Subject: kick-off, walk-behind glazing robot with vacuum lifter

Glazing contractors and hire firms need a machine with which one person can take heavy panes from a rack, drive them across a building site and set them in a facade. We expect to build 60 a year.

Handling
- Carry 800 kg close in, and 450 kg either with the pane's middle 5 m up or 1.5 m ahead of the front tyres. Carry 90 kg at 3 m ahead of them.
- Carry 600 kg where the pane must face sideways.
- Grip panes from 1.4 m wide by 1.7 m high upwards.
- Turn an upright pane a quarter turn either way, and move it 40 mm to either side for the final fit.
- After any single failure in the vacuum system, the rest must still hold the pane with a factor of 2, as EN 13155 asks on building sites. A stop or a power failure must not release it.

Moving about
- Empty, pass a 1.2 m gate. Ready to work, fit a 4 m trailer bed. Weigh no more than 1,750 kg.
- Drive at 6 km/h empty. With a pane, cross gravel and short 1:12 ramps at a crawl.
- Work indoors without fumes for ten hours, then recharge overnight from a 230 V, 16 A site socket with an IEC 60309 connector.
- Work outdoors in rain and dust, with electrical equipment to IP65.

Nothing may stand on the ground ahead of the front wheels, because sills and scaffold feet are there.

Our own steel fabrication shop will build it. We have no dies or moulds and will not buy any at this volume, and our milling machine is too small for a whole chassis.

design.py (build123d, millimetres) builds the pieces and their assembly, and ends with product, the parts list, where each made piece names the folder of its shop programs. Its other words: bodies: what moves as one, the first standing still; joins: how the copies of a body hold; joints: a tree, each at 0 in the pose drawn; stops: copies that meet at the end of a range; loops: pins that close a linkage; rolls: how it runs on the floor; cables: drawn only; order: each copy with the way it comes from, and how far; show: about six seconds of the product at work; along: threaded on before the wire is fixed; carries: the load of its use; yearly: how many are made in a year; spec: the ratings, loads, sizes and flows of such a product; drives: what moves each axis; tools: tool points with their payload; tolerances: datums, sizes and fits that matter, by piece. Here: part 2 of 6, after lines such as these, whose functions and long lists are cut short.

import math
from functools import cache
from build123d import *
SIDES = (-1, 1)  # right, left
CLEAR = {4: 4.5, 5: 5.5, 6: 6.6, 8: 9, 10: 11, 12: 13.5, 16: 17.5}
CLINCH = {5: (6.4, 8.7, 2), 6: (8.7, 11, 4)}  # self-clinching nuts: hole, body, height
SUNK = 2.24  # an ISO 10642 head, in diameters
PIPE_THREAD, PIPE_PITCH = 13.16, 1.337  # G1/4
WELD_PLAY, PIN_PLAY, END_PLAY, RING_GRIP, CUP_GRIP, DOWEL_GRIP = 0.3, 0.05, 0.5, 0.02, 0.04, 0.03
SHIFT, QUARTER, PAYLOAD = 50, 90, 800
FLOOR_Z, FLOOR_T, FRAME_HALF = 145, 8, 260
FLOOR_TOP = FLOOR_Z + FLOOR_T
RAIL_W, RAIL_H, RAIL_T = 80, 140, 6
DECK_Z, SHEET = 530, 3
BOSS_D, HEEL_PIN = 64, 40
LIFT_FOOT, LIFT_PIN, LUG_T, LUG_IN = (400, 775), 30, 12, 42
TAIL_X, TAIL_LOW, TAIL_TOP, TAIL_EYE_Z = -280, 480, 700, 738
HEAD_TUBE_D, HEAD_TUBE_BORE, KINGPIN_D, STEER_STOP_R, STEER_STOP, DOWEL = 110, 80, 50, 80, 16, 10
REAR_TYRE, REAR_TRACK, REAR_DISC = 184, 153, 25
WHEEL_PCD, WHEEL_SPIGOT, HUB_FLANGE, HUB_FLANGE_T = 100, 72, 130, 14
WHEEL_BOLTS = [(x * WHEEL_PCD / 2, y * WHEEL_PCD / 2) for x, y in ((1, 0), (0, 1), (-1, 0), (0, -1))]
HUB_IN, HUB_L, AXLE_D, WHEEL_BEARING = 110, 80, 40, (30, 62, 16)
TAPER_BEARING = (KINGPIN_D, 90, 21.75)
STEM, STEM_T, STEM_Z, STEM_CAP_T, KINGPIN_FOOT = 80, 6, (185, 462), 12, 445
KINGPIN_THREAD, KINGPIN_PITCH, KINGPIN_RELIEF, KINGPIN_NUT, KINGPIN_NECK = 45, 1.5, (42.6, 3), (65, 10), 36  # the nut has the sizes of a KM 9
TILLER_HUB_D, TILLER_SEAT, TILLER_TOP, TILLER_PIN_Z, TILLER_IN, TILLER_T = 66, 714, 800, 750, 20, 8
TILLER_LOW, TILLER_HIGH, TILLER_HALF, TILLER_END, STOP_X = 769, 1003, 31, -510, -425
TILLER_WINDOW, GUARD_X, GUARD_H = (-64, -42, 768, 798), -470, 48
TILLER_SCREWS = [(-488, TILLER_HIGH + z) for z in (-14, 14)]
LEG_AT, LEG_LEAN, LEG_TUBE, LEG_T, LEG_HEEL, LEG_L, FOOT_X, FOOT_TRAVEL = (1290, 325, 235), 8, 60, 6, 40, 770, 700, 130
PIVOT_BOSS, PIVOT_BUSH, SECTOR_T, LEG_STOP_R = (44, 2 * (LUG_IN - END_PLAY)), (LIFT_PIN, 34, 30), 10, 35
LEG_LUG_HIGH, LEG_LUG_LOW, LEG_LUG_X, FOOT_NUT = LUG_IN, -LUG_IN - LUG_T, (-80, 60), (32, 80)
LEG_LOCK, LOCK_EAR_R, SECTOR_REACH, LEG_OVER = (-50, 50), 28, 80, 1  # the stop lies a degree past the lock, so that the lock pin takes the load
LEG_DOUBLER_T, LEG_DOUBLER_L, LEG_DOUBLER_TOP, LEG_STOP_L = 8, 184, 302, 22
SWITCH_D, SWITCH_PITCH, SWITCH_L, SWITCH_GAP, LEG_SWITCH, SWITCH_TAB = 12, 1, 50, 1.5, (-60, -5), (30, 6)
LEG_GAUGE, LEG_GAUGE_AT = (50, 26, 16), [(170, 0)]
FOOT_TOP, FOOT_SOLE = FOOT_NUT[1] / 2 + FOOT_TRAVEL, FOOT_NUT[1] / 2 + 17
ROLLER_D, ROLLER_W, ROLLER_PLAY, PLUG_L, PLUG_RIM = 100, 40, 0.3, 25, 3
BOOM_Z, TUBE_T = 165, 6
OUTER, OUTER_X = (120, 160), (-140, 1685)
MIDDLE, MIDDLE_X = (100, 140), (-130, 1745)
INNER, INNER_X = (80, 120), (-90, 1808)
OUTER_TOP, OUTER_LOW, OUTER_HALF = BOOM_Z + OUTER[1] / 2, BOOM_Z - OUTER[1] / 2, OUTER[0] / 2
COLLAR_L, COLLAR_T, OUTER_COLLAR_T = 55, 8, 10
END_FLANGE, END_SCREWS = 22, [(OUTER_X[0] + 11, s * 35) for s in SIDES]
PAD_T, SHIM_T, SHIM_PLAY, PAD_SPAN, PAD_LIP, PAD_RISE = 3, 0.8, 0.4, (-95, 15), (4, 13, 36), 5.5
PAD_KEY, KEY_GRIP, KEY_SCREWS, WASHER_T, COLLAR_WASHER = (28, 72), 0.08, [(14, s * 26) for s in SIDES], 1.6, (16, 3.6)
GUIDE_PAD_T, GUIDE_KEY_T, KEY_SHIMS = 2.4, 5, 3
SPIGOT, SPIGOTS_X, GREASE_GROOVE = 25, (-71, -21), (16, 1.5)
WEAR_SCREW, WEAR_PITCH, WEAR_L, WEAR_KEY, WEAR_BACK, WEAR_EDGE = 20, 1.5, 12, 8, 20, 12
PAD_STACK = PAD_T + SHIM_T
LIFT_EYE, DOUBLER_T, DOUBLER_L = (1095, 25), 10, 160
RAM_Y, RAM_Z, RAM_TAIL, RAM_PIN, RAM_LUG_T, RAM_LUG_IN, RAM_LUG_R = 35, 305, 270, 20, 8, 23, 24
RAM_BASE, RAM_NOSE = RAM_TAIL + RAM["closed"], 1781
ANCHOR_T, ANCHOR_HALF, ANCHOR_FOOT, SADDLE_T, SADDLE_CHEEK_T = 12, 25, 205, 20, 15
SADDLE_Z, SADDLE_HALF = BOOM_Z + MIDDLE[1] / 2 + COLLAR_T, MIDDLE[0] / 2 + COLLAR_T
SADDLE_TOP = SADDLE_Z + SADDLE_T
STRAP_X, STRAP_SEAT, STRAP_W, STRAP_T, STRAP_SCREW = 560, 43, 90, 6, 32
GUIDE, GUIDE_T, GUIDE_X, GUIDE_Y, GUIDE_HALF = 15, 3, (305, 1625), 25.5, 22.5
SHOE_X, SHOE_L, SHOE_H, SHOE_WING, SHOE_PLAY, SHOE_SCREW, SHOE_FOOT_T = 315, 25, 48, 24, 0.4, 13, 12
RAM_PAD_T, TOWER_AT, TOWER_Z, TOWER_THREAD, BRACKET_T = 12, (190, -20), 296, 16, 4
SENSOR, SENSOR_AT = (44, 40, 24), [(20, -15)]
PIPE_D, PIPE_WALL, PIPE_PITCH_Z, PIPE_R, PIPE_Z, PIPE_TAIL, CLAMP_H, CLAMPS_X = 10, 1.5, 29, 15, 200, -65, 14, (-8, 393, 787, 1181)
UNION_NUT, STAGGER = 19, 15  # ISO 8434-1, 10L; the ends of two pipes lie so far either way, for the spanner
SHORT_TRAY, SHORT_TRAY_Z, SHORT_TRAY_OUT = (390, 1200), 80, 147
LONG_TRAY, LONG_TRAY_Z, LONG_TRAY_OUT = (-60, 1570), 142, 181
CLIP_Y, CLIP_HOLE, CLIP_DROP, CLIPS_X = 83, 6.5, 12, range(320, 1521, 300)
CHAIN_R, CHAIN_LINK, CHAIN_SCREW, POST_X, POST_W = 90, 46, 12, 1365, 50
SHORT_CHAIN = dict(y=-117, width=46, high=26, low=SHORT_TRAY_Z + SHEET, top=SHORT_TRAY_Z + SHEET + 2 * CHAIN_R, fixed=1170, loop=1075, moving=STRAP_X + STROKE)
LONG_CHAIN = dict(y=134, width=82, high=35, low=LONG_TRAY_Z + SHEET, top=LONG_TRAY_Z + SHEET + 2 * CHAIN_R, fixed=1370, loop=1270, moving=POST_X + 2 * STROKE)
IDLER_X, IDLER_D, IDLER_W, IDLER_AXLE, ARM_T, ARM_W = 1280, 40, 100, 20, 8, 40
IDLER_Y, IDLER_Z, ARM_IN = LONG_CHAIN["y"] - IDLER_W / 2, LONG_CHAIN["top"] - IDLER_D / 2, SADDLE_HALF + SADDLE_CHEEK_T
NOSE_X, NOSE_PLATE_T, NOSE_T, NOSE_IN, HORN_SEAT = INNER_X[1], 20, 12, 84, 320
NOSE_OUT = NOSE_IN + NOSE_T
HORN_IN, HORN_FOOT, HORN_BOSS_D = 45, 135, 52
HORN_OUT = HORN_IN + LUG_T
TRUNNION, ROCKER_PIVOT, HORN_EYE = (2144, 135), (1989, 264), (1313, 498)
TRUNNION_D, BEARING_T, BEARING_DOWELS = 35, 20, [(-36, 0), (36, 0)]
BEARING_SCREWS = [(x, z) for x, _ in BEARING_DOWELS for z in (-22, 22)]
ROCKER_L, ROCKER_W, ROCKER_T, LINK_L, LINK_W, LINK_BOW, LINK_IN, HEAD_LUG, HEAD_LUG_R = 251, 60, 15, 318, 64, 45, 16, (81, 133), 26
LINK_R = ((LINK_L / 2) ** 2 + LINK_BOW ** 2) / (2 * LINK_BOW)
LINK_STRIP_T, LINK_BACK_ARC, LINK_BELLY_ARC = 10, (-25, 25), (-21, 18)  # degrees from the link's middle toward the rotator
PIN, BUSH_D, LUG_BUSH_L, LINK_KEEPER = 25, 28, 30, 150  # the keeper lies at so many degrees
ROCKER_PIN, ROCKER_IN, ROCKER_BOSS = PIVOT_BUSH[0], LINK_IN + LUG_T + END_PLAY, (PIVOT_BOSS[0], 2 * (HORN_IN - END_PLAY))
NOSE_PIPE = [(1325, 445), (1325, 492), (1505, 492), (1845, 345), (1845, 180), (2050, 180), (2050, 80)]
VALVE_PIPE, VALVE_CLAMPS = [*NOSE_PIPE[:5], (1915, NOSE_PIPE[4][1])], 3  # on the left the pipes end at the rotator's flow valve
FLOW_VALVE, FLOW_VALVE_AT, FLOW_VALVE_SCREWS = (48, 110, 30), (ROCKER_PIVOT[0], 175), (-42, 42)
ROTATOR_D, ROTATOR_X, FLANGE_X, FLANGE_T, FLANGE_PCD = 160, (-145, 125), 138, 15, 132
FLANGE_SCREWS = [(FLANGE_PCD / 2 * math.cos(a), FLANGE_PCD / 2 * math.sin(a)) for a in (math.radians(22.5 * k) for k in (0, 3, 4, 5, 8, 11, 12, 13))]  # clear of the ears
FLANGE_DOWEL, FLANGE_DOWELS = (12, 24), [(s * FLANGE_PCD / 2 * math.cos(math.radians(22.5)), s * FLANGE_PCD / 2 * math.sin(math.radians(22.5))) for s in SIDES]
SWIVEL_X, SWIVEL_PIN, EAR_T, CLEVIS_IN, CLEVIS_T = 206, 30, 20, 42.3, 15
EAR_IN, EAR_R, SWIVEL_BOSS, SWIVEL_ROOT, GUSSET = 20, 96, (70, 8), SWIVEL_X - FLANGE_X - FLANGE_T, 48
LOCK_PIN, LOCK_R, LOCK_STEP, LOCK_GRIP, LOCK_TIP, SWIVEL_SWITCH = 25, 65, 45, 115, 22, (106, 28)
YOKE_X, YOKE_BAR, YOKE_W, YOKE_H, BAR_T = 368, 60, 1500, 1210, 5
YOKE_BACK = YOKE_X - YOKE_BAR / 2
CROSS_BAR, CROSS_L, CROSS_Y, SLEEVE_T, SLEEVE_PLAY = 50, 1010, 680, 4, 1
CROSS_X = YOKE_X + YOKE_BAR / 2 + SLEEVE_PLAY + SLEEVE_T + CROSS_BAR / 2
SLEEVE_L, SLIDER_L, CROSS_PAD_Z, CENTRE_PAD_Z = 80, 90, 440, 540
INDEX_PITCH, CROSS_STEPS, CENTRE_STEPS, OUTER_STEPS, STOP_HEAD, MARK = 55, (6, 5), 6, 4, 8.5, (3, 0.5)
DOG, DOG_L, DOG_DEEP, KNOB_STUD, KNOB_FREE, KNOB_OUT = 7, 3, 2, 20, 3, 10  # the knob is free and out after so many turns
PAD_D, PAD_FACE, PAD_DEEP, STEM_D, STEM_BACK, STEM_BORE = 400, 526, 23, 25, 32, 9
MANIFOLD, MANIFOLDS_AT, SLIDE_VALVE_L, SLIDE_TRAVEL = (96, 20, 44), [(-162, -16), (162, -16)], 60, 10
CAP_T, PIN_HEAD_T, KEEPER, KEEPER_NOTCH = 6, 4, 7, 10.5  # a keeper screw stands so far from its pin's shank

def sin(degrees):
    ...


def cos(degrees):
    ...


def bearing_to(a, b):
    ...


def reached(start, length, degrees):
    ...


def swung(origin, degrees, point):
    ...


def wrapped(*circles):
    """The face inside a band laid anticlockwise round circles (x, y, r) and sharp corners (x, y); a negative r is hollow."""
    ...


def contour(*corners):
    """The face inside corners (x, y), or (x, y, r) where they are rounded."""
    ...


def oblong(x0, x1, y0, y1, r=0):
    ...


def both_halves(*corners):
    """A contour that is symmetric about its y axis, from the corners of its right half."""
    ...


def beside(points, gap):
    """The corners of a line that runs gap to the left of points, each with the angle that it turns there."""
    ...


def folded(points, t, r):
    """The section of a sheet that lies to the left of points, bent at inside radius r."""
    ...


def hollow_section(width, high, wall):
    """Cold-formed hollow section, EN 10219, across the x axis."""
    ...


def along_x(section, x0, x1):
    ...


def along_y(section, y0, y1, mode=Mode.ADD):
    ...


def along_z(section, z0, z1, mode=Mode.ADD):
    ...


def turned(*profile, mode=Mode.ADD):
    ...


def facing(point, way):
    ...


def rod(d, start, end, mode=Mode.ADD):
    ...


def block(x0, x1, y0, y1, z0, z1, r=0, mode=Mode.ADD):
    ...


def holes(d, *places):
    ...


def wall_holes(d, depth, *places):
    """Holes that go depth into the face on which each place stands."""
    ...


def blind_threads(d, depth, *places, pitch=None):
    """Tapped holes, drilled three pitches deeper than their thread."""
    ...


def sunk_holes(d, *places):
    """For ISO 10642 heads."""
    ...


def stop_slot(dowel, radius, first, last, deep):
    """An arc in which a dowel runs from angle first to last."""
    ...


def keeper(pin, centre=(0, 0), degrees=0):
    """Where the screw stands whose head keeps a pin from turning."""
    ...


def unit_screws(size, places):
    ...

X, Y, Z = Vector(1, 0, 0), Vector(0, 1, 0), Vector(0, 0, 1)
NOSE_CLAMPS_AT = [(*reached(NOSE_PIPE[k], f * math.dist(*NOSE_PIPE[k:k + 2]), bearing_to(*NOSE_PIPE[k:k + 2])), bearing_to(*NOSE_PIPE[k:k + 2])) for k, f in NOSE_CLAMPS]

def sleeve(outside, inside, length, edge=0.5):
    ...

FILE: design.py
def make_kingpin():  # its nut sets the bearings, and the tiller hub sits on the shoulder above
    with BuildPart() as pin:
        seat, crest, root, neck = (KINGPIN_D - PIN_PLAY) / 2, KINGPIN_THREAD / 2, KINGPIN_RELIEF[0] / 2, (KINGPIN_NECK - PIN_PLAY) / 2
        step, top = TAIL_TOP - KINGPIN_RELIEF[1], TILLER_TOP - END_PLAY
        turned((0, KINGPIN_FOOT), (seat - 1, KINGPIN_FOOT), (seat, KINGPIN_FOOT + 1), (seat, step - 1), (seat - 1, step), (root, step), (root, TAIL_TOP), (crest, TAIL_TOP),
               (crest, TILLER_SEAT - 1), (crest - 1, TILLER_SEAT), (neck, TILLER_SEAT), (neck, top - 1), (neck - 1, top), (0, top))
        blind_threads(8, 17, (0, 0, top))
        holes(SPRING_PIN_D, facing(Z * TILLER_PIN_Z, Y))
    return pin.part


def make_kingpin_washer():
    return sleeve(62, KINGPIN_D + 0.2, TAIL_LOW - STEM_Z[1] - STEM_CAP_T)


def make_rear_axle():
    with BuildPart() as axle:
        end = HUB_IN + HUB_L - END_PLAY
        Cylinder((WHEEL_BEARING[0] - 0.02) / 2, 2 * end)
        chamfer(axle.edges().filter_by(GeomType.CIRCLE), 1)
        Cylinder(AXLE_D / 2, 2 * HUB_IN)
        blind_threads(8, 17, *[facing(Z * s * end, Z * s) for s in SIDES])
    return axle.part


def make_rear_hub():
    with BuildPart() as hub:
        seat, deep, face, spigot = (WHEEL_BEARING[1] - RING_GRIP) / 2, WHEEL_BEARING[2], REAR_TRACK + REAR_DISC - HUB_IN, WHEEL_SPIGOT / 2
        turned((seat + 0.5, 0), (spigot + 2, 0), (spigot + 2, face - HUB_FLANGE_T), (HUB_FLANGE / 2, face - HUB_FLANGE_T), (HUB_FLANGE / 2, face), (spigot, face), (spigot, HUB_L - 1), (spigot - 1, HUB_L),
               (seat + 0.5, HUB_L), (seat, HUB_L - 0.5), (seat, HUB_L - deep), (seat - 3, HUB_L - deep), (seat - 3, deep), (seat, deep), (seat, 0.5))
        holes(12, *WHEEL_BOLTS)
    return hub.part


def make_hub_spacer():
    return sleeve(38, WHEEL_BEARING[0] + 0.4, HUB_L - 2 * WHEEL_BEARING[2])


def make_tiller_hub():
    with BuildPart() as hub:
        add(sleeve(TILLER_HUB_D, KINGPIN_NECK, TILLER_TOP - TILLER_SEAT, 1))
        holes(SPRING_PIN_D, facing(Z * (TILLER_PIN_Z - TILLER_SEAT), Y))
    return hub.part


def make_tiller_plate():
    with BuildPart() as plate:
        root = -math.sqrt((TILLER_HUB_D / 2) ** 2 - TILLER_IN ** 2)
        line = [(root, TILLER_LOW), (-190, TILLER_LOW), (-360, TILLER_HIGH), (TILLER_END, TILLER_HIGH)]
        low, high = ([p[:2] for p in beside(line, gap)] for gap in (TILLER_HALF, -TILLER_HALF))
        crest = TILLER_LOW + 59
        along_z(contour(low[0], (*low[1], 182), (*low[2], 138), low[3], high[3], (*high[2], 200), (*high[1], 120), (-85, high[0][1], 12), (-70, crest, 12), (root, crest, 4)), 0, TILLER_T)
        block(*TILLER_WINDOW, 0, TILLER_T, 4, Mode.SUBTRACT)
        holes(CLEAR[8], *TILLER_SCREWS)
    return plate.part


def make_tiller_shelf():
    with BuildPart() as shelf:
        along_y(folded([(GUARD_X, GUARD_H), (GUARD_X, 0), (STOP_X + 110, 0)], SHEET, SHEET), -34, 34)  # its upright end guards the button
        holes(22.3, (STOP_X, 0))  # 22 mm panel button
    return shelf.part


def make_leg_doubler():
    with BuildPart() as doubler:
        block(LEG_AT[0] - LEG_DOUBLER_L / 2, LEG_AT[0] + LEG_DOUBLER_L / 2, FLOOR_TOP + 2 * RAIL_T, LEG_DOUBLER_TOP, 0, LEG_DOUBLER_T, 8)
    return doubler.part


def leg_lug_root(z):
    """From the leg's pivot to the doubler on the rail, for a lug whose underside lies at z."""
    return -(LEG_AT[1] - FRAME_HALF - LEG_DOUBLER_T + z * sin(LEG_LEAN)) / cos(LEG_LEAN)


def leg_lug(z):
    with BuildPart() as lug:
        along_z(wrapped(*[(x, leg_lug_root(z)) for x in LEG_LUG_X], (0, 0, 36), (*LEG_LOCK, LOCK_EAR_R)), 0, LUG_T)
        holes(LIFT_PIN, (0, 0))
        holes(LOCK_PIN + END_PLAY, LEG_LOCK)
    return lug.part


def make_lower_leg_lug():
    return leg_lug(LEG_LUG_LOW)


def make_upper_leg_lug():
    with BuildPart() as lug:
        add(leg_lug(LEG_LUG_HIGH))
        holes(6, keeper(LIFT_PIN))
        holes(SWITCH_D, LEG_SWITCH)
        holes(DOWEL - DOWEL_GRIP, (0, -LEG_STOP_R))
    return lug.part


def make_switch_tab():  # under the lower lug; its switch sees the lock pin's tip only when the pin is home
    with BuildPart() as tab:
        Box(SWITCH_TAB[0], *SWITCH_TAB, align=(Align.CENTER, Align.CENTER, Align.MAX))
        Hole(SWITCH_D / 2)
    return tab.part


FOOT_AXIS = Pos(FOOT_X, 0, 0) * Rot(0, -LEG_LEAN, 0)  # upright when the leg is out


def make_leg_tube():
    with BuildPart() as tube:
        along_x(hollow_section(LEG_TUBE, LEG_TUBE, LEG_T), -LEG_HEEL, LEG_L)
        holes(PIVOT_BOSS[0], (0, 0))
        holes(FOOT_NUT[0], FOOT_AXIS)
        wall_holes(8, LEG_T, *[facing((x, y, -LEG_TUBE / 2), -Z) for x, y in unit_screws(LEG_GAUGE, LEG_GAUGE_AT)])
    return tube.part


def make_pivot_boss():
    return sleeve(PIVOT_BOSS[0] - WELD_PLAY, PIVOT_BUSH[1], PIVOT_BOSS[1])


def make_leg_sector():
    """One above and one below the tube. The lock pin passes through them when the leg is out, stands against their edge when it is folded, and can't go in between."""
    with BuildPart() as sector:
        out = swung((0, 0), -QUARTER, LEG_LOCK)
        edge = bearing_to((0, 0), LEG_LOCK) - math.degrees(math.asin((LOCK_PIN + END_PLAY) / 2 / math.hypot(*LEG_LOCK)))
        along_z(wrapped((*out, LOCK_EAR_R), (*swung((0, 0), edge, (SECTOR_REACH - 5, -5)), 5), (0, 0), (LEG_STOP_R, -LEG_STOP_R / 2)), 0, SECTOR_T)
        rod(2 * (LEG_STOP_R + 12), Z * 0, Z * SECTOR_T)
        holes(PIVOT_BOSS[0], (0, 0))
        holes(LOCK_PIN + END_PLAY, out)
        stop_slot(DOWEL, LEG_STOP_R, 270 - QUARTER - LEG_OVER, 270, SECTOR_T)
    return sector.part


def make_foot_nut():
    return sleeve(FOOT_NUT[0] - WELD_PLAY, 20, FOOT_NUT[1], 1)


ROLLER_AXLE_L = 2 * ROLLER_W + 3 * ROLLER_PLAY


def make_roller_axle():
    with BuildPart() as axle:
        rod(PIN - PIN_PLAY, Z * 0, Z * ROLLER_AXLE_L)
        chamfer(axle.edges().sort_by(Axis.Z)[-1], 1)
        rod(LEG_TUBE - 2 * (LEG_T + END_PLAY), Z * -PLUG_L, Z * 0)
        rod(LEG_TUBE - 2, Z * -PLUG_RIM, Z * 0)
        blind_threads(8, 17, (0, 0, ROLLER_AXLE_L))
    return axle.part


def make_leg_roller():
    with BuildPart() as roller:
        bore, rim = PIN / 2 + 0.1, ROLLER_D / 2
        turned((bore, 0), (rim, 0, 8), (rim, ROLLER_W, 8), (bore, ROLLER_W))
    return roller.part



def headed_pin(d, grip, kept=False):
    with BuildPart() as pin:
        rod(d - PIN_PLAY, Z * 0, Z * (grip + END_PLAY))
        chamfer(pin.edges().sort_by(Axis.Z)[-1], 1)
        rod(d + 10, Z * -PIN_HEAD_T, Z * 0)
        chamfer(pin.edges().sort_by(Axis.Z)[0], 1)
        blind_threads(8, 17, (0, 0, grip + END_PLAY))
        if kept:
            holes(KEEPER_NOTCH, keeper(d))
    return pin.part


HEEL_GRIP, LIFT_GRIP, RAM_GRIP = 2 * (OUTER_HALF + LUG_T), 2 * (LUG_IN + LUG_T), 2 * (RAM_LUG_IN + RAM_LUG_T)
SHORT_GRIP, LINK_GRIP, BASE_GRIP = 2 * (ROCKER_IN + ROCKER_T), 2 * (LINK_IN + LUG_T), 2 * (RAM_LUG_IN + ANCHOR_T)
ROCKER_GRIP, SWIVEL_GRIP = 2 * NOSE_OUT + END_PLAY, 2 * (CLEVIS_IN + CLEVIS_T) + END_PLAY  # with room for the plates' tolerance


def make_heel_pin():
    return headed_pin(HEEL_PIN, HEEL_GRIP, kept=True)


def make_lift_pin():
    return headed_pin(LIFT_PIN, LIFT_GRIP, kept=True)


def make_telescope_pin():
    return headed_pin(RAM_PIN, RAM_GRIP)


def make_base_pin():  # the other barrel hides its far end, so a screw through its head keeps it
    with BuildPart() as pin:
        rod(RAM_PIN - PIN_PLAY, Z * 0, Z * (BASE_GRIP + END_PLAY))
        chamfer(pin.edges().sort_by(Axis.Z)[-1], 1)
        rod(2 * RAM_LUG_R, Z * -PIN_HEAD_T, Z * 0)
        chamfer(pin.edges().sort_by(Axis.Z)[0], 1)
        holes(CLEAR[6], keeper(RAM_PIN))
    return pin.part


def make_horn_pin():
    return headed_pin(PIN, 2 * HORN_OUT)


def make_rocker_pin():
    return headed_pin(ROCKER_PIN, ROCKER_GRIP)


def make_short_pin():
    return headed_pin(PIN, SHORT_GRIP)


def make_link_pin():
    return headed_pin(PIN, LINK_GRIP, kept=True)


def make_swivel_pin():
    return headed_pin(SWIVEL_PIN, SWIVEL_GRIP)


@cache
def end_cap(d):
    with BuildPart() as cap:
        rod(d, Z * 0, Z * CAP_T)
        chamfer(cap.edges().sort_by(Axis.Z)[-1], 1)
        sunk_holes(8, (0, 0, CAP_T))
    return cap.part


def make_small_cap():
    return end_cap(36)


def make_medium_cap():
    return end_cap(48)


def make_large_cap():
    return end_cap(60)


# ---- Boom

def face_seats(section, stand=0):
    """On the right, left, bottom and top of a tube, or stand above them, with z outward."""
    return [framed(way * s * (size / 2 + stand), X, way * s) for way, size in zip((Y, Z), section) for s in SIDES]


def wear_seats(section, tail):
    """Two on each side of a tail and two under it, near the corners."""
    return [seat * Pos(tail + WEAR_BACK, s * (width / 2 - 2 * TUBE_T - WEAR_EDGE)) for seat, width in zip(face_seats(section), (section[1], section[1], section[0])) for s in SIDES]


def make_outer_tube():  # its collar overhangs it by the length of a pad key
    with BuildPart() as tube:
        along_x(hollow_section(*OUTER, TUBE_T), OUTER_X[0], OUTER_X[1] - PAD_KEY[0])
        wall_holes(6, TUBE_T, *[facing((x, s * OUTER_HALF, PIPE_Z - BOOM_Z), Y * s) for s in SIDES for x in CLAMPS_X])
        wall_holes(6, TUBE_T, *[facing((x, y, s * OUTER[1] / 2), Z * s) for s in SIDES for x, y in END_SCREWS])
        wall_holes(5, TUBE_T, *[(x, y, OUTER[1] / 2) for x, y in unit_screws(SENSOR, SENSOR_AT)])
    return tube.part


def sliding_tube(section, tail, end):
    with BuildPart() as tube:
        along_x(hollow_section(*section, TUBE_T), tail, end)
        wall_holes(SPIGOT, TUBE_T, *[(tail + x - PAD_SPAN[0], 0, section[1] / 2) for x in SPIGOTS_X])
        wall_holes(WEAR_SCREW, TUBE_T, *wear_seats(section, tail))
    return tube.part


def make_middle_tube():
    return sliding_tube(MIDDLE, MIDDLE_X[0], MIDDLE_X[1] - PAD_KEY[0])


def make_inner_tube():  # closed, it ends ahead of the middle tube's wear screws
    return sliding_tube(INNER, *INNER_X)


TUBE_END = Pos(COLLAR_L / 2 - PAD_KEY[0], 0, 0)  # from the middle of its collar


def collar_half(section, t):
    """The two halves are butt-welded right through, at the top and at the bottom, into a closed hoop. They are bent from S355MC, which takes so tight a radius."""
    with BuildPart() as half:
        y, z = section[0] / 2 + t, section[1] / 2 + t
        along_x(Plane.YZ * folded([(0, z), (-y, z), (-y, -z), (0, -z)], t, 2 * TUBE_T), -COLLAR_L / 2, COLLAR_L / 2)
        screws = [TUBE_END * seat * Pos(*screw) for seat in face_seats(section, t) for screw in KEY_SCREWS]
        wall_holes(CLEAR[8], t, *[screw for screw in screws if screw.position.Y < 0])
    return half.part


def make_outer_collar():
    return collar_half(OUTER, OUTER_COLLAR_T)


def make_middle_collar():
    return collar_half(MIDDLE, COLLAR_T)


def make_collar_washer():  # so thick that the screw's tip stays clear of the pad
    return sleeve(COLLAR_WASHER[0], CLEAR[8], COLLAR_WASHER[1], 0)


def pad_outline(section):
    """As wide as the flat of the tube that it carries, so that it bears beside the webs."""
    return oblong(*PAD_SPAN, 2 * TUBE_T - section[0] / 2, section[0] / 2 - 2 * TUBE_T, 4)


def lip_outline(grown=0):
    rear, front, width = PAD_LIP
    return oblong(rear - grown / 2, front + grown / 2, -(width + grown) / 2, (width + grown) / 2, 2 + grown / 2)


def mouth_pad(section):
    """It slides on z = 0. Its lip is pressed into the key, and it comes out with the key while the boom stays together."""
    with BuildPart() as pad:
        along_z(pad_outline(section), 0, PAD_T)
        along_z(lip_outline(KEY_GRIP), PAD_T, PAD_STACK + PAD_RISE)
    return pad.part


def spigot(x):
    r, top = (SPIGOT + KEY_GRIP) / 2, PAD_STACK + PAD_RISE
    add(Pos(x, 0, 0) * Solid.revolve(Plane.XZ * contour((0, PAD_T), (r, PAD_T), (r, top - 0.5), (r - 0.5, top), (0, top)), 360, Axis.Z))


def tail_pad(section):
    """It slides on z = 0, with a groove that holds grease."""
    with BuildPart() as pad:
        along_z(pad_outline(section), 0, PAD_T)
        block(*PAD_SPAN, -GREASE_GROOVE[0] / 2, GREASE_GROOVE[0] / 2, 0, GREASE_GROOVE[1], mode=Mode.SUBTRACT)
        for x in SPIGOTS_X:
            spigot(x)
    return pad.part


def pad_shim(section):
    """It goes over a mouth pad's lip or a tail pad's spigots."""
    with BuildPart() as shim:
        along_z(pad_outline(section), 0, SHIM_T)
        along_z(lip_outline(SHIM_PLAY), 0, SHIM_T, Mode.SUBTRACT)
        holes(SPIGOT + SHIM_PLAY, *[(x, 0) for x in SPIGOTS_X])
        for s in SIDES:
            block(KEY_SCREWS[0][0] - 6, PAD_SPAN[1] + 6, s * (KEY_SCREWS[1][1] - 5), s * section[0], 0, SHIM_T, 2, Mode.SUBTRACT)  # clear of the key's screws
    return shim.part


def make_wide_pad():
    return mouth_pad(MIDDLE)


def make_narrow_pad():
    return mouth_pad(INNER)


def make_wide_tail_pad():
    return tail_pad(MIDDLE)


def make_narrow_tail_pad():
    return tail_pad(INNER)


@cache
def make_wide_shim():
    return pad_shim(MIDDLE)


@cache
def make_narrow_shim():
    return pad_shim(INNER)


def key_outline(inset=0):
    return oblong(inset, PAD_KEY[0] - inset, inset - PAD_KEY[1] / 2, PAD_KEY[1] / 2 - inset, 2)


def pad_key(t):
    with BuildPart() as key:
        along_z(key_outline(), 0, t)
        along_z(lip_outline(), 0, t, Mode.SUBTRACT)
        holes(8, *KEY_SCREWS)
    return key.part


@cache
def make_pad_key():  # screwed inside the collar, flush with the tube's bore
    return pad_key(TUBE_T)


@cache
def make_guide_key():
    return pad_key(GUIDE_KEY_T)


@cache
def make_guide_pad():  # it lies in the collar, ahead of the tube's end
    with BuildPart() as pad:
        along_z(key_outline(END_PLAY), 0, GUIDE_PAD_T)
        along_z(lip_outline(KEY_GRIP), GUIDE_PAD_T, GUIDE_PAD_T + GUIDE_KEY_T - END_PLAY)
    return pad.part


@cache
def make_key_shim():
    with BuildPart() as shim:
        along_z(key_outline(), 0, SHIM_T)
        holes(CLEAR[8], *KEY_SCREWS)
    return shim.part


@cache
def make_wear_screw():  # it slides on z = 0, is set from inside the tube with a hexagon key, and is held by thread lock
    with BuildPart() as screw:
        add(sleeve(WEAR_SCREW, WEAR_KEY, WEAR_L, 0))
        chamfer(screw.edges().filter_by(GeomType.CIRCLE).group_by(SortBy.RADIUS)[-1], 1)
        hexagon(WEAR_KEY + 0.1, 0, WEAR_L, Mode.SUBTRACT)
    return screw.part


def make_guide_angle():
    with BuildPart() as angle:
        along_x(Plane.YZ * contour((0, 0), (GUIDE, 0), (GUIDE, GUIDE_T), (GUIDE_T, GUIDE_T), (GUIDE_T, GUIDE), (0, GUIDE)), *GUIDE_X)
    return angle.part


def make_guide_shoe():
    """It holds the barrels' free end to the outer boom, up, down and sideways, so that each rod is a strut of its own length only."""
    with BuildPart() as shoe:
        foot, neck, ledge = GUIDE_HALF - GUIDE_T - 2 * SHOE_PLAY, GUIDE_HALF - GUIDE - SHOE_PLAY, GUIDE - GUIDE_T - SHOE_PLAY
        along_z(both_halves((foot, SHOE_PLAY, 1), (foot, ledge, 1), (neck, ledge), (neck, SHOE_WING, 3), (GUIDE_HALF, SHOE_WING, 1), (GUIDE_HALF, SHOE_H, 1)), 0, SHOE_L)
        blind_threads(8, 15, *[facing((s * SHOE_SCREW, SHOE_H, SHOE_L / 2), Y) for s in SIDES])
    return shoe.part


def make_boom_end():  # a cover that comes off for setting and greasing the tails
    with BuildPart() as end:
        back, front, top, low = OUTER_X[0] - 2 * SHEET, OUTER_X[0] + END_FLANGE, OUTER_TOP + SHEET, OUTER_LOW - SHEET
        along_y(folded([(front, top), (back, top), (back, low), (front, low)], SHEET, SHEET), 2 - OUTER_HALF, OUTER_HALF - 2)
        wall_holes(CLEAR[6], SHEET, *[facing((x, y, z), Z * s) for s, z in zip(SIDES, (low, top)) for x, y in END_SCREWS])
    return end.part


def make_boom_cheek():
    with BuildPart() as cheek:
        along_z(wrapped((0, 0, 73), (310, 120, 18), (-55, 120, 18)), 0, LUG_T)
        holes(HEEL_PIN, (0, 0))
        holes(6, keeper(HEEL_PIN, degrees=90))
    return cheek.part


def make_boom_doubler():
    with BuildPart() as doubler:
        block(-DOUBLER_L / 2, DOUBLER_L / 2, 1 - OUTER_HALF, OUTER_HALF - 1, 0, DOUBLER_T, 8)
    return doubler.part


def make_boom_lug():
    with BuildPart() as lug:
        root, half = OUTER_LOW - DOUBLER_T - LIFT_EYE[1], DOUBLER_L / 2 - 12
        along_z(wrapped((0, 0, 36), (half, root), (-half, root)), 0, LUG_T)
        holes(LIFT_PIN, (0, 0))
        holes(6, keeper(LIFT_PIN, degrees=90))
    return lug.part


def make_ram_pad():
    with BuildPart() as pad:
        block(RAM_TAIL - 65, RAM_TAIL + 55, -RAM_Y - 38, 2, 0, RAM_PAD_T, 6)
    return pad.part


def ram_lug(high, half, t=RAM_LUG_T):
    with BuildPart() as lug:
        along_z(wrapped((-half, -high), (half, -high), (0, 0, RAM_LUG_R)), 0, t)
        holes(RAM_PIN, (0, 0))
    return lug.part


def make_tail_lug():
    return ram_lug(RAM_Z - OUTER_TOP - RAM_PAD_T, 36)


SADDLE_SCREWS = [(MIDDLE_X[1] - PAD_KEY[0] + x, y) for x, y in KEY_SCREWS]


def make_collar_saddle():  # it bridges the collar, and leads the lug's load by both cheeks into the collar's sides
    with BuildPart() as saddle:
        block(MIDDLE_X[1] - COLLAR_L, MIDDLE_X[1], -SADDLE_HALF, SADDLE_HALF, 0, SADDLE_T)
        holes(CLEAR[8], *SADDLE_SCREWS)
    return saddle.part


def make_collar_lug():
    return ram_lug(RAM_Z - SADDLE_TOP, ANCHOR_HALF, ANCHOR_T)


def make_collar_cheek():
    with BuildPart() as cheek:
        add(ram_lug(RAM_Z - ANCHOR_FOOT, ANCHOR_HALF, ANCHOR_T))
        holes(6, keeper(RAM_PIN, degrees=-90))
    return cheek.part


def make_saddle_cheek():
    with BuildPart() as cheek:
        block(-ANCHOR_HALF, ANCHOR_HALF, ANCHOR_FOOT, SADDLE_TOP, 0, SADDLE_CHEEK_T)  # holds the idler arm clear of the outer collar
    return cheek.part


def make_idler_arm():  # it passes over the outer collar and the hoses
    with BuildPart() as arm:
        r, front, low = ARM_W / 2, RAM_BASE + ANCHOR_HALF - 5, SADDLE_Z - 18
        along_z(wrapped((IDLER_X, IDLER_Z, r), (RAM_BASE - 70, SADDLE_TOP - 3 - r, -r), (RAM_BASE - ANCHOR_HALF, low), (front, low), (front - r, IDLER_Z - r, r)), 0, ARM_T)
        holes(IDLER_AXLE + WELD_PLAY, (IDLER_X, IDLER_Z))
    return arm.part


IDLER_AXLE_L = IDLER_W + 2 * ROLLER_PLAY


def make_idler_axle():
    with BuildPart() as axle:
        shoulder = ARM_IN + ARM_T - IDLER_Y + ROLLER_PLAY
        rod(IDLER_AXLE, Z * (shoulder - ARM_T), Z * IDLER_AXLE_L)
        chamfer(axle.edges().sort_by(Axis.Z)[-1], 1)
        rod(IDLER_AXLE + 8, Z * shoulder, Z * 0)
        blind_threads(8, 17, (0, 0, IDLER_AXLE_L))
    return axle.part


def make_chain_idler():
    with BuildPart() as idler:
        bore, tread = (IDLER_AXLE + END_PLAY) / 2, IDLER_D / 2
        turned((bore, 0), (tread, 0, 3), (tread, IDLER_W, 3), (bore, IDLER_W))
    return idler.part


def make_nose_lug():
    return ram_lug(NOSE_X - RAM_NOSE, 32)


def make_tower_bracket():
    with BuildPart() as bracket:
        x, y = TOWER_AT
        along_y(folded([(x + 40, OUTER_TOP + RAM_PAD_T), (x + 40, TOWER_Z), (x - 27, TOWER_Z)], BRACKET_T, BRACKET_T), y - 18, y + 18)
        wall_holes(TOWER_THREAD + 0.2, BRACKET_T, (x, y, TOWER_Z))
    return bracket.part


def chain_screws(chain, x, z):
    return [(x, chain["y"] + s * CHAIN_SCREW, z) for s in SIDES]


def chain_tray(span, floor, out, chain):
    with BuildPart() as tray:
        s = math.copysign(1, chain["y"])
        line = [(s * OUTER_HALF, floor + 28), (s * OUTER_HALF, floor), (s * out, floor), (s * out, floor + 22)]
        along_x(Plane.YZ * folded(line[::int(s)], SHEET, SHEET), *span)
        wall_holes(CLINCH[6][0], SHEET, *chain_screws(chain, chain["fixed"], floor + SHEET))
    return tray.part


def make_short_tray():
    return chain_tray(SHORT_TRAY, SHORT_TRAY_Z, SHORT_TRAY_OUT, SHORT_CHAIN)


def make_long_tray():
    with BuildPart() as tray:
        add(chain_tray(LONG_TRAY, LONG_TRAY_Z, LONG_TRAY_OUT, LONG_CHAIN))
        wall_holes(CLIP_HOLE, SHEET, *[(x, CLIP_Y, LONG_TRAY_Z + SHEET) for x in CLIPS_X])
    return tray.part


STRAP_Z = RAM_Z + STRAP_SEAT
STRAP_SCREWS = [(s * STRAP_SCREW, -RAM_Y) for s in SIDES]


def make_chain_strap():
    with BuildPart() as strap:
        web, foot = -RAM_Y - 43, SHORT_CHAIN["top"] - STRAP_T
        along_x(Plane.YZ * folded([(SHORT_CHAIN["y"] - 27, foot), (web, foot), (web, STRAP_Z), (20 - RAM_Y, STRAP_Z)], STRAP_T, 8), -STRAP_W / 2, STRAP_W / 2)
        wall_holes(CLEAR[8], STRAP_T, *[(x, y, STRAP_Z + STRAP_T) for x, y in STRAP_SCREWS])
        wall_holes(6, STRAP_T, *chain_screws(SHORT_CHAIN, 0, SHORT_CHAIN["top"]))
    return strap.part

def bent_pipe(points):
    """Hydraulic tube 10 x 1.5, EN 10305-4, bent in the x-y plane."""
    with BuildPart() as pipe:
        with BuildLine() as path:
            FilletPolyline(*[p[:2] for p in points], radius=PIPE_R)
        with BuildSketch(Plane(path.line @ 0, z_dir=path.line % 0)):
            Circle(PIPE_D / 2)
            Circle(PIPE_D / 2 - PIPE_WALL, mode=Mode.SUBTRACT)
        sweep()
    return pipe.part


def staggered(points, side):
    """One of the two pipes beside points: the right one starts and ends further out, the left one further in."""
    line = beside(points, side * PIPE_PITCH_Z / 2)
    start, end = ((*reached(a, side * STAGGER, bearing_to(a, b)), 0) for a, b in ((line[0], line[1]), (line[-1], line[-2])))
    return [start, *line[1:-1], end]


BOOM_PIPE = [(PIPE_TAIL, PIPE_Z), (1285, PIPE_Z), (1285, 121), (1220, 121)]
BOOM_PIPES, NOSE_PIPES, VALVE_PIPES = ([staggered(line, s) for s in SIDES] for line in (BOOM_PIPE, NOSE_PIPE, VALVE_PIPE))
STRAIGHT_PIPE = (PIPE_TAIL, 1300)


def make_lower_boom_pipe():
    return bent_pipe(BOOM_PIPES[0])


def make_upper_boom_pipe():
    return bent_pipe(BOOM_PIPES[1])


def make_lower_nose_pipe():
    return bent_pipe(NOSE_PIPES[0])


def make_upper_nose_pipe():
    return bent_pipe(NOSE_PIPES[1])


def make_lower_valve_pipe():
    return bent_pipe(VALVE_PIPES[0])


def make_upper_valve_pipe():
    return bent_pipe(VALVE_PIPES[1])


def make_straight_pipe():
    return sleeve(PIPE_D, PIPE_D - 2 * PIPE_WALL, STRAIGHT_PIPE[1] - STRAIGHT_PIPE[0], 0)


# ---- Nose and tilt linkage

def make_nose_plate():
    with BuildPart() as plate:
        inner, outer = HORN_IN - WELD_PLAY / 2, HORN_OUT + WELD_PLAY / 2
        along_z(both_halves((NOSE_IN, 52, 20), (NOSE_IN, 376), (outer, 376), (outer, HORN_SEAT), (inner, HORN_SEAT), (inner, 355)), 0, NOSE_PLATE_T)
    return plate.part


def make_nose_cheek():
    with BuildPart() as cheek:
        (x, z), jaw, tip, low = TRUNNION, TRUNNION_D / 2 + 2, 2223, 76
        along_z(contour((NOSE_X, 132), (1907, low, 30), (tip, low, 57), (tip, 192, 55), (x, 192), (x, 206), (1847, 376, 20), (NOSE_X, 376)), 0, NOSE_T)
        along_z(wrapped((x, z, jaw), (x, z + 120, jaw)), 0, NOSE_T, Mode.SUBTRACT)  # the trunnion drops in here
        holes(ROCKER_PIN, ROCKER_PIVOT)
        holes(10, *[(x + dx, z + dz) for dx, dz in BEARING_SCREWS])
        holes(DOWEL - DOWEL_GRIP, *[(x + dx, z + dz) for dx, dz in BEARING_DOWELS])
        holes(6, *[p[:2] for p in NOSE_CLAMPS_AT[2:]], *[(FLOW_VALVE_AT[0], FLOW_VALVE_AT[1] + dz) for dz in FLOW_VALVE_SCREWS])
    return cheek.part


def make_horn():  # its foot reaches down the front of the nose plate, opposite the tube
    with BuildPart() as horn:
        face = NOSE_X + NOSE_PLATE_T
        along_z(wrapped((*HORN_EYE, 35), (1490, 423, -40), (NOSE_X, HORN_SEAT), (face, HORN_SEAT), (face, HORN_FOOT), (face + 20, HORN_FOOT), (*ROCKER_PIVOT, 27), (1830, 370, 30), (1510, 493, 40)), 0, LUG_T)
        holes(PIN, HORN_EYE)
        holes(ROCKER_PIN, ROCKER_PIVOT)
        holes(CLEAR[6], *[p[:2] for p in NOSE_CLAMPS_AT[:2]])  # they hold it for boring, and place the clamp posts that cover them
    return horn.part


def make_horn_boss():  # welded between horn and cheek and bored with them, so that the rocker pin is borne right beside its bushes
    return sleeve(HORN_BOSS_D, ROCKER_PIN, NOSE_IN - HORN_OUT)


def make_clamp_post():
    with BuildPart() as post:
        high = NOSE_OUT - HORN_OUT
        rod(24, Z * 0, Z * high)
        blind_threads(6, 14, (0, 0, high))
    return post.part


def make_chain_post():
    with BuildPart() as post:
        web, foot, top = 79, LONG_CHAIN["top"] - STRAP_T, HORN_EYE[1] + 12
        along_x(Plane.YZ * folded([(HORN_OUT, top), (web, top), (web, foot), (LONG_CHAIN["y"] + LONG_CHAIN["width"] / 2, foot)], STRAP_T, 8), -POST_W / 2, POST_W / 2)
        wall_holes(6, STRAP_T, *chain_screws(LONG_CHAIN, 0, LONG_CHAIN["top"]))
    return post.part


def make_trunnion_bearing():
    with BuildPart() as bearing:
        block(-52, 52, -38, 38, 0, BEARING_T, 14)
        holes(TRUNNION_D + 4, (0, 0))
        holes(CLEAR[10], *BEARING_SCREWS)
        holes(DOWEL, *BEARING_DOWELS)
    return bearing.part


def bowed_bar(length, width, t, first, second):
    with BuildPart() as bar:
        with BuildSketch():
            SlotArc(Edge.make_three_point_arc((0, 0), (length / 2, LINK_BOW), (length, 0)), width)
        extrude(amount=t)
        holes(first, (0, 0))
        holes(second, (length, 0))
    return bar.part


def make_rocker_plate():
    return bowed_bar(ROCKER_L, ROCKER_W, ROCKER_T, ROCKER_BOSS[0], PIN)


def make_rocker_boss():  # passes through both plates, so that its bushes go in after welding
    return sleeve(ROCKER_BOSS[0] - WELD_PLAY, PIVOT_BUSH[1], ROCKER_BOSS[1])


def make_link_plate():
    with BuildPart() as plate:
        add(bowed_bar(LINK_L, LINK_W, LUG_T, BUSH_D, PIN))
        holes(6, keeper(PIN, (LINK_L, 0), LINK_KEEPER))
    return plate.part


LINK_BACK_R, LINK_BELLY_R = LINK_R + LINK_W / 2 - LINK_STRIP_T, LINK_R - LINK_W / 2


def link_strip(radius, arc):
    """Rolled, and welded between the link plates, which it closes into a box."""
    with BuildPart() as strip:
        revolve(Plane.XZ * oblong(radius, radius + LINK_STRIP_T, 0, 2 * LINK_IN), Axis.Z, arc[1] - arc[0])
    return strip.part


def make_link_back():
    return link_strip(LINK_BACK_R, LINK_BACK_ARC)


def make_link_belly():
    return link_strip(LINK_BELLY_R, LINK_BELLY_ARC)


# ---- Swivel and yoke

def make_swivel_flange():
    """It is screwed to its rotator, and the dowel holes are drilled and reamed through both; the two then stay a pair."""
    with BuildPart() as flange:
        rod(ROTATOR_D, Z * 0, Z * FLANGE_T)
        holes(40, (0, 0))  # the rotator's pilot
        sunk_holes(10, *[(x, y, FLANGE_T) for x, y in FLANGE_SCREWS])
        holes(FLANGE_DOWEL[0] - DOWEL_GRIP, *FLANGE_DOWELS)
    return flange.part


def make_swivel_ear():
    with BuildPart() as ear:
        along_z(wrapped((-SWIVEL_ROOT, -42), (0, -LOCK_R, EAR_R - LOCK_R), (0, 0, EAR_R), (0, LOCK_R, EAR_R - LOCK_R), (-SWIVEL_ROOT, 42)), 0, EAR_T)
        along_z(wrapped((LOCK_R, SWIVEL_SWITCH[1] / 2, 18), (*SWIVEL_SWITCH, 10)), 0, EAR_T)  # a tongue that the switch sees while the yoke is straight
        holes(SWIVEL_PIN, (0, 0))
        holes(LOCK_PIN + END_PLAY, *[reached((0, 0), LOCK_R, degrees) for degrees in range(-QUARTER, QUARTER + 1, LOCK_STEP)])
    return ear.part


def make_swivel_boss():
    return sleeve(SWIVEL_BOSS[0], SWIVEL_BOSS[0] - 2 * SWIVEL_BOSS[1], 2 * EAR_IN, 0)


def make_clevis_plate():
    """Its long edges meet the flange at each end of the swivel."""
    with BuildPart() as plate:
        back, front, fork, half = YOKE_BACK - SWIVEL_X, YOKE_BACK + YOKE_BAR - SWIVEL_X, (YOKE_BAR + WELD_PLAY) / 2, SWIVEL_ROOT - 0.2
        along_z(wrapped((0, 0, 36), (40, 20 - half, 20), (front - 8, 8 - half, 8), (front, -fork), (back, -fork), (back, fork), (front, fork), (front - 8, half - 8, 8), (40, half - 20, 20)), 0, CLEVIS_T)
        holes(SWIVEL_PIN + 4, (0, 0))
        holes(LOCK_PIN + END_PLAY, (LOCK_R, 0))
        holes(SWITCH_D, SWIVEL_SWITCH)
    return plate.part


def make_yoke_gusset():
    with BuildPart() as gusset:
        along_z(contour((0, 0), (0, GUSSET), (-8, GUSSET), (-GUSSET, 8), (-GUSSET, 0)), 0, 8)
    return gusset.part


def stop_places(far, steps, length):
    """The two screws between which a sleeve slides."""
    beyond = (length + STOP_HEAD) / 2
    return far - steps * INDEX_PITCH - beyond, far + beyond


def pointed(d, depth):
    """What a 118 degree drill takes out below z = 0."""
    return Solid.revolve(Plane.XZ * contour((0, 0), (d / 2, 0), (d / 2, -depth), (0, -depth - d / 2 * cos(59) / sin(59))), 360, Axis.Z)


def index_recesses(bar, side, far, steps, length):
    """A recess for the knob's point at each step, and a mark where the inner edge of a sleeve of this length then stands."""
    for back, size in ((0, (DOG + END_PLAY, DOG_DEEP)), (length / 2, MARK)):
        with Locations(*[facing((side * (far - back - k * INDEX_PITCH), 0, -bar / 2), -Z) for k in range(steps + 1)]):
            add(pointed(*size), mode=Mode.SUBTRACT)


MAIN_STOPS = [facing((s * x, -YOKE_BAR / 2, 0), -Y) for s, steps in zip(SIDES, CROSS_STEPS) for x in stop_places(CROSS_Y, steps, SLIDER_L)]
CENTRE_STOPS = [Pos(x, 0, YOKE_BAR / 2) for x in stop_places(CENTRE_PAD_Z, CENTRE_STEPS, SLEEVE_L)]
CROSS_STOPS = [Pos(s * x, 0, CROSS_BAR / 2) for s in SIDES for x in stop_places(CROSS_PAD_Z, OUTER_STEPS, SLEEVE_L)]


def make_main_bar():
    with BuildPart() as bar:
        along_x(hollow_section(YOKE_BAR, YOKE_BAR, BAR_T), -YOKE_W / 2, YOKE_W / 2)
        wall_holes(5, BAR_T, *MAIN_STOPS, *[facing((x, y, -YOKE_BAR / 2), -Z) for x, y in unit_screws(MANIFOLD, MANIFOLDS_AT)])
        for s, steps in zip(SIDES, CROSS_STEPS):
            index_recesses(YOKE_BAR, s, CROSS_Y, steps, SLIDER_L)
    return bar.part


def make_centre_bar():
    with BuildPart() as bar:
        along_x(hollow_section(YOKE_BAR, YOKE_BAR, BAR_T), YOKE_BAR / 2, YOKE_H / 2)
        wall_holes(5, BAR_T, *CENTRE_STOPS)
        index_recesses(YOKE_BAR, 1, CENTRE_PAD_Z, CENTRE_STEPS, SLEEVE_L)
    return bar.part


def make_crossbar():
    with BuildPart() as bar:
        along_x(hollow_section(CROSS_BAR, CROSS_BAR, BAR_T), -CROSS_L / 2, CROSS_L / 2)
        wall_holes(5, BAR_T, *CROSS_STOPS)
        for s in SIDES:
            index_recesses(CROSS_BAR, s, CROSS_PAD_Z, OUTER_STEPS, SLEEVE_L)
    return bar.part


def sleeve_size(bar):
    return bar + 2 * (SLEEVE_PLAY + SLEEVE_T)


def bar_sleeve(bar, length):
    with BuildPart() as tube:
        along_x(hollow_section(sleeve_size(bar), sleeve_size(bar), SLEEVE_T), -length / 2, length / 2)
        wall_holes(CLEAR[10], SLEEVE_T, facing(Z * -sleeve_size(bar) / 2, -Z))
    return tube.part


def make_crossbar_slider():
    return bar_sleeve(YOKE_BAR, SLIDER_L)


def make_centre_sleeve():
    return bar_sleeve(YOKE_BAR, SLEEVE_L)


def make_outer_sleeve():
    return bar_sleeve(CROSS_BAR, SLEEVE_L)


def pad_stem(length):
    """Hollow: the vacuum passes from the G1/4 fitting at its back to the pad's M12 stud."""
    with BuildPart() as stem:
        turned((0, -length), (STEM_D / 2, -length), (STEM_D / 2, -38), (10, -35), (10, 0), (0, 0))
        blind_threads(12, 18, (0, 0, 0))
        blind_threads(PIPE_THREAD, 12, facing(Z * -length, -Z), pitch=PIPE_PITCH)
        Hole(STEM_BORE / 2)
    return stem.part


LONG_STEM, SHORT_STEM = (PAD_FACE - PAD_DEEP - x + STEM_BACK for x in (YOKE_X, CROSS_X))


def make_long_stem():
    return pad_stem(LONG_STEM)


def make_short_stem():
    return pad_stem(SHORT_STEM)


# ---- Bought: fasteners and bearings

def hexagon(across, z0, z1, mode=Mode.ADD):
    along_z(contour(*[reached((0, 0), across / 2 / cos(30), 60 * k) for k in range(6)]), z0, z1, mode)


KEY = {3: 2.5, 5: 4, 6: 5, 8: 6, 10: 8, 16: 14}
CAP_HEAD = {3: 5.5, 5: 8.5, 6: 10, 8: 13, 10: 16, 16: 24}


@cache
def make_cap_screw(d, length):
    with BuildPart() as screw:
        turned((0, -length), (d / 2 - 0.4, -length), (d / 2, 0.4 - length), (d / 2, 0), (CAP_HEAD[d] / 2, 0), (CAP_HEAD[d] / 2, 0.9 * d), (CAP_HEAD[d] / 2 - 0.1 * d, d), (0, d))
        hexagon(KEY[d], 0.45 * d, d, Mode.SUBTRACT)
    return screw.part


@cache
def make_button_screw(d, length):
    with BuildPart() as screw:
        turned((0, -length), (d / 2 - 0.6, -length), (d / 2, 0.6 - length), (d / 2, 0), (0.875 * d, 0), (0.875 * d, 0.12 * d), (0.68 * d, 0.39 * d), (0.42 * d, 0.55 * d), (0, 0.55 * d))
        hexagon(KEY[d] - 1, 0.2 * d, d, Mode.SUBTRACT)
    return screw.part


@cache
def make_sunk_screw(d, length):
    with BuildPart() as screw:
        turned((0, -length), (0.4 * d, -length), (d / 2, 0.1 * d - length), (d / 2, -0.62 * d), (SUNK * d / 2, 0), (0, 0))
        hexagon({8: 5, 10: 6}[d], -0.44 * d, 0, Mode.SUBTRACT)
    return screw.part


@cache
def make_hexagon_bolt(length):
    with BuildPart() as bolt:
        turned((0, -length), (5.4, -length), (6, 0.6 - length), (6, 0), (0, 0))
        hexagon(18, 0, 7.5)
    return bolt.part


@cache
def make_dowel(d, length):
    with BuildPart() as dowel:
        rod(d, Z * 0, Z * length)
        chamfer(dowel.edges().filter_by(GeomType.CIRCLE), d / 10)
    return dowel.part


SPRING_PIN_D = 10  # nominal diameter: that of the drilled hole
SPRING_PIN_L = 60  # length
SPRING_PIN_WALL = 2  # wall thickness
SPRING_PIN_CHAMFER = 2.2  # length of the tapered ends
SPRING_PIN_SLOT = 1.2  # slot width, fitted


def make_spring_pin_pin():
    with BuildPart() as pin:
        with Locations((0, 0, -SPRING_PIN_L / 2)):
            Cylinder(SPRING_PIN_D / 2, SPRING_PIN_L)
            chamfer(pin.edges().filter_by(GeomType.CIRCLE), SPRING_PIN_CHAMFER, 0.5 * SPRING_PIN_WALL)
            Cylinder(SPRING_PIN_D / 2 - SPRING_PIN_WALL, SPRING_PIN_L, mode=Mode.SUBTRACT)
        with Locations((0, -SPRING_PIN_D / 2, -SPRING_PIN_L / 2)):
            Box(SPRING_PIN_SLOT, SPRING_PIN_D, SPRING_PIN_L, mode=Mode.SUBTRACT)
    return pin.part


def make_kingpin_nut():
    with BuildPart() as nut:
        (d, high), bore = KINGPIN_NUT, KINGPIN_THREAD / 2
        turned((bore, 0), (d / 2 - 4.5, 0), (d / 2, 2.5), (d / 2, high), (bore, high))
        with PolarLocations(d / 2, 4):
            Box(5, 6, 2 * high, mode=Mode.SUBTRACT)  # for the hook spanner
    return nut.part


@cache
def make_ring(bore, outside, length):
    return sleeve(outside, bore, length, 0)


@cache
def make_clinch_nut(d):
    with BuildPart() as nut:
        shank, body, high = CLINCH[d]
        turned((d / 2, -0.9), (shank / 2, -0.9), (shank / 2, 0), (body / 2, 0), (body / 2, high), (d / 2, high))
    return nut.part


@cache
def make_weld_nut():
    with BuildPart() as nut:
        Box(17, 17, 8, align=(Align.CENTER, Align.CENTER, Align.MIN))
        Hole(5)
    return nut.part


@cache
def make_flanged_bush(bore, flange, length):
    with BuildPart() as bush:
        turned((bore / 2, 2 - length), (bore / 2 + 1.6, 2 - length), (bore / 2 + 2, 3 - length), (bore / 2 + 2, 0), (flange / 2, 0), (flange / 2, 2), (bore / 2, 2))
    return bush.part


def make_ball_bearing_outer():
    with BuildPart() as ring:
        add(make_ring(WHEEL_BEARING[1] - 15, *WHEEL_BEARING[1:]))
        rod(WHEEL_BEARING[1] - 7, Z * 4, Z * (WHEEL_BEARING[2] - 4), Mode.SUBTRACT)  # raceway
    return ring.part


def make_ball_bearing_inner():
    with BuildPart() as ring:
        rod(WHEEL_BEARING[1] - 15.1, Z * 0, Z * WHEEL_BEARING[2])
        rod(WHEEL_BEARING[1] - 7.05, Z * 4.02, Z * (WHEEL_BEARING[2] - 4.02))  # balls and cage
        Hole(WHEEL_BEARING[0] / 2)
    return ring.part


def make_bearing_cup():
    with BuildPart() as cup:
        turned((37.6, 0), (TAPER_BEARING[1] / 2, 0), (TAPER_BEARING[1] / 2, 17), (42.3, 17))
    return cup.part


def make_bearing_cone():
    with BuildPart() as cone:
        bore, high = TAPER_BEARING[0] / 2, TAPER_BEARING[2]
        turned((bore, 1.75), (38.05, 1.75), (42.27, 17), (42.27, 19), (34, 19), (34, high), (bore, high))
    return cone.part


@cache
def make_star_knob(d, thread, stud):
    """A negative stud is the depth of a threaded bush."""
    with BuildPart() as knob:
        lobes = [(*reached((0, 0), (0.36 if k % 2 == 0 else 0.52) * d, 36 * k), (0.14 if k % 2 == 0 else -0.15) * d) for k in range(10)]
        along_z(wrapped(*lobes), 0.34 * d, 0.62 * d)
        rod(0.38 * d, Z * 0, Z * 0.34 * d)
        rod(thread, Z * 0, Z * -stud, Mode.ADD if stud > 0 else Mode.SUBTRACT)
    return knob.part


@cache
def make_clamp_knob():
    """Its dog point enters a drilled recess in the bar, and clamps on the cone of it."""
    with BuildPart() as knob:
        add(make_star_knob(50, 10, KNOB_STUD))
        add(Pos(0, 0, -KNOB_STUD) * pointed(DOG, DOG_L + END_PLAY / 2 * cos(59) / sin(59)))
    return knob.part


@cache
def make_tube_plug(size):
    with BuildPart() as plug:
        block(-size / 2, size / 2, -size / 2, size / 2, 0, 5, 2 * BAR_T)
        inside, rib = size / 2 - BAR_T - 0.5, size / 2 - BAR_T + 0.03
        block(-inside, inside, -inside, inside, -10, 0, BAR_T)
        block(-rib, rib, -rib, rib, -8, -2, BAR_T)  # its ribs, pressed flat
    return plug.part


@cache
def make_pipe_clamp():
    with BuildPart() as half:
        block(-15, 15, -PIPE_PITCH_Z / 2 - 12, PIPE_PITCH_Z / 2 + 12, 0, CLAMP_H, 3)
        holes(CLEAR[6], (0, 0))
        for s in SIDES:
            rod(PIPE_D, (-16, s * PIPE_PITCH_Z / 2, CLAMP_H), (16, s * PIPE_PITCH_Z / 2, CLAMP_H), Mode.SUBTRACT)
    return half.part


@cache
def make_pipe_union():
    with BuildPart() as union:
        hexagon(UNION_NUT, -12, 4)
        rod(13, Z * 4, Z * 22)
        rod(PIPE_D, Z * -12, Z * 0, Mode.SUBTRACT)
        Hole(3.5)
    return union.part


@cache
def make_vacuum_fitting():
    with BuildPart() as fitting:
        rod(PIPE_THREAD, Z * -7, Z * 0)
        hexagon(17, 0, 5.5)
        rod(16.8, Z * 5.5, Z * 24)
        Hole(3.75)
    return fitting.part


@cache
def make_loom_clip():
    with BuildPart() as clip:
        rod(CLIP_HOLE + 0.06, Z * 0, Z * (SHEET + 3))  # its ribs, pressed flat
        along_x(Plane.YZ * wrapped((0, -CLIP_DROP, 8), (8, 0), (-8, 0)), -12, 12)
        holes(8.4, facing(Z * -CLIP_DROP, X))
    return clip.part


def make_foot_spindle():
    with BuildPart() as spindle:
        turned((0, -FOOT_SOLE), (35, -FOOT_SOLE), (35, 6 - FOOT_SOLE), (14, 10 - FOOT_SOLE), (10, 10 - FOOT_SOLE), (10, FOOT_TOP), (6, FOOT_TOP), (6, FOOT_TOP + 18), (0, FOOT_TOP + 18))
    return spindle.part
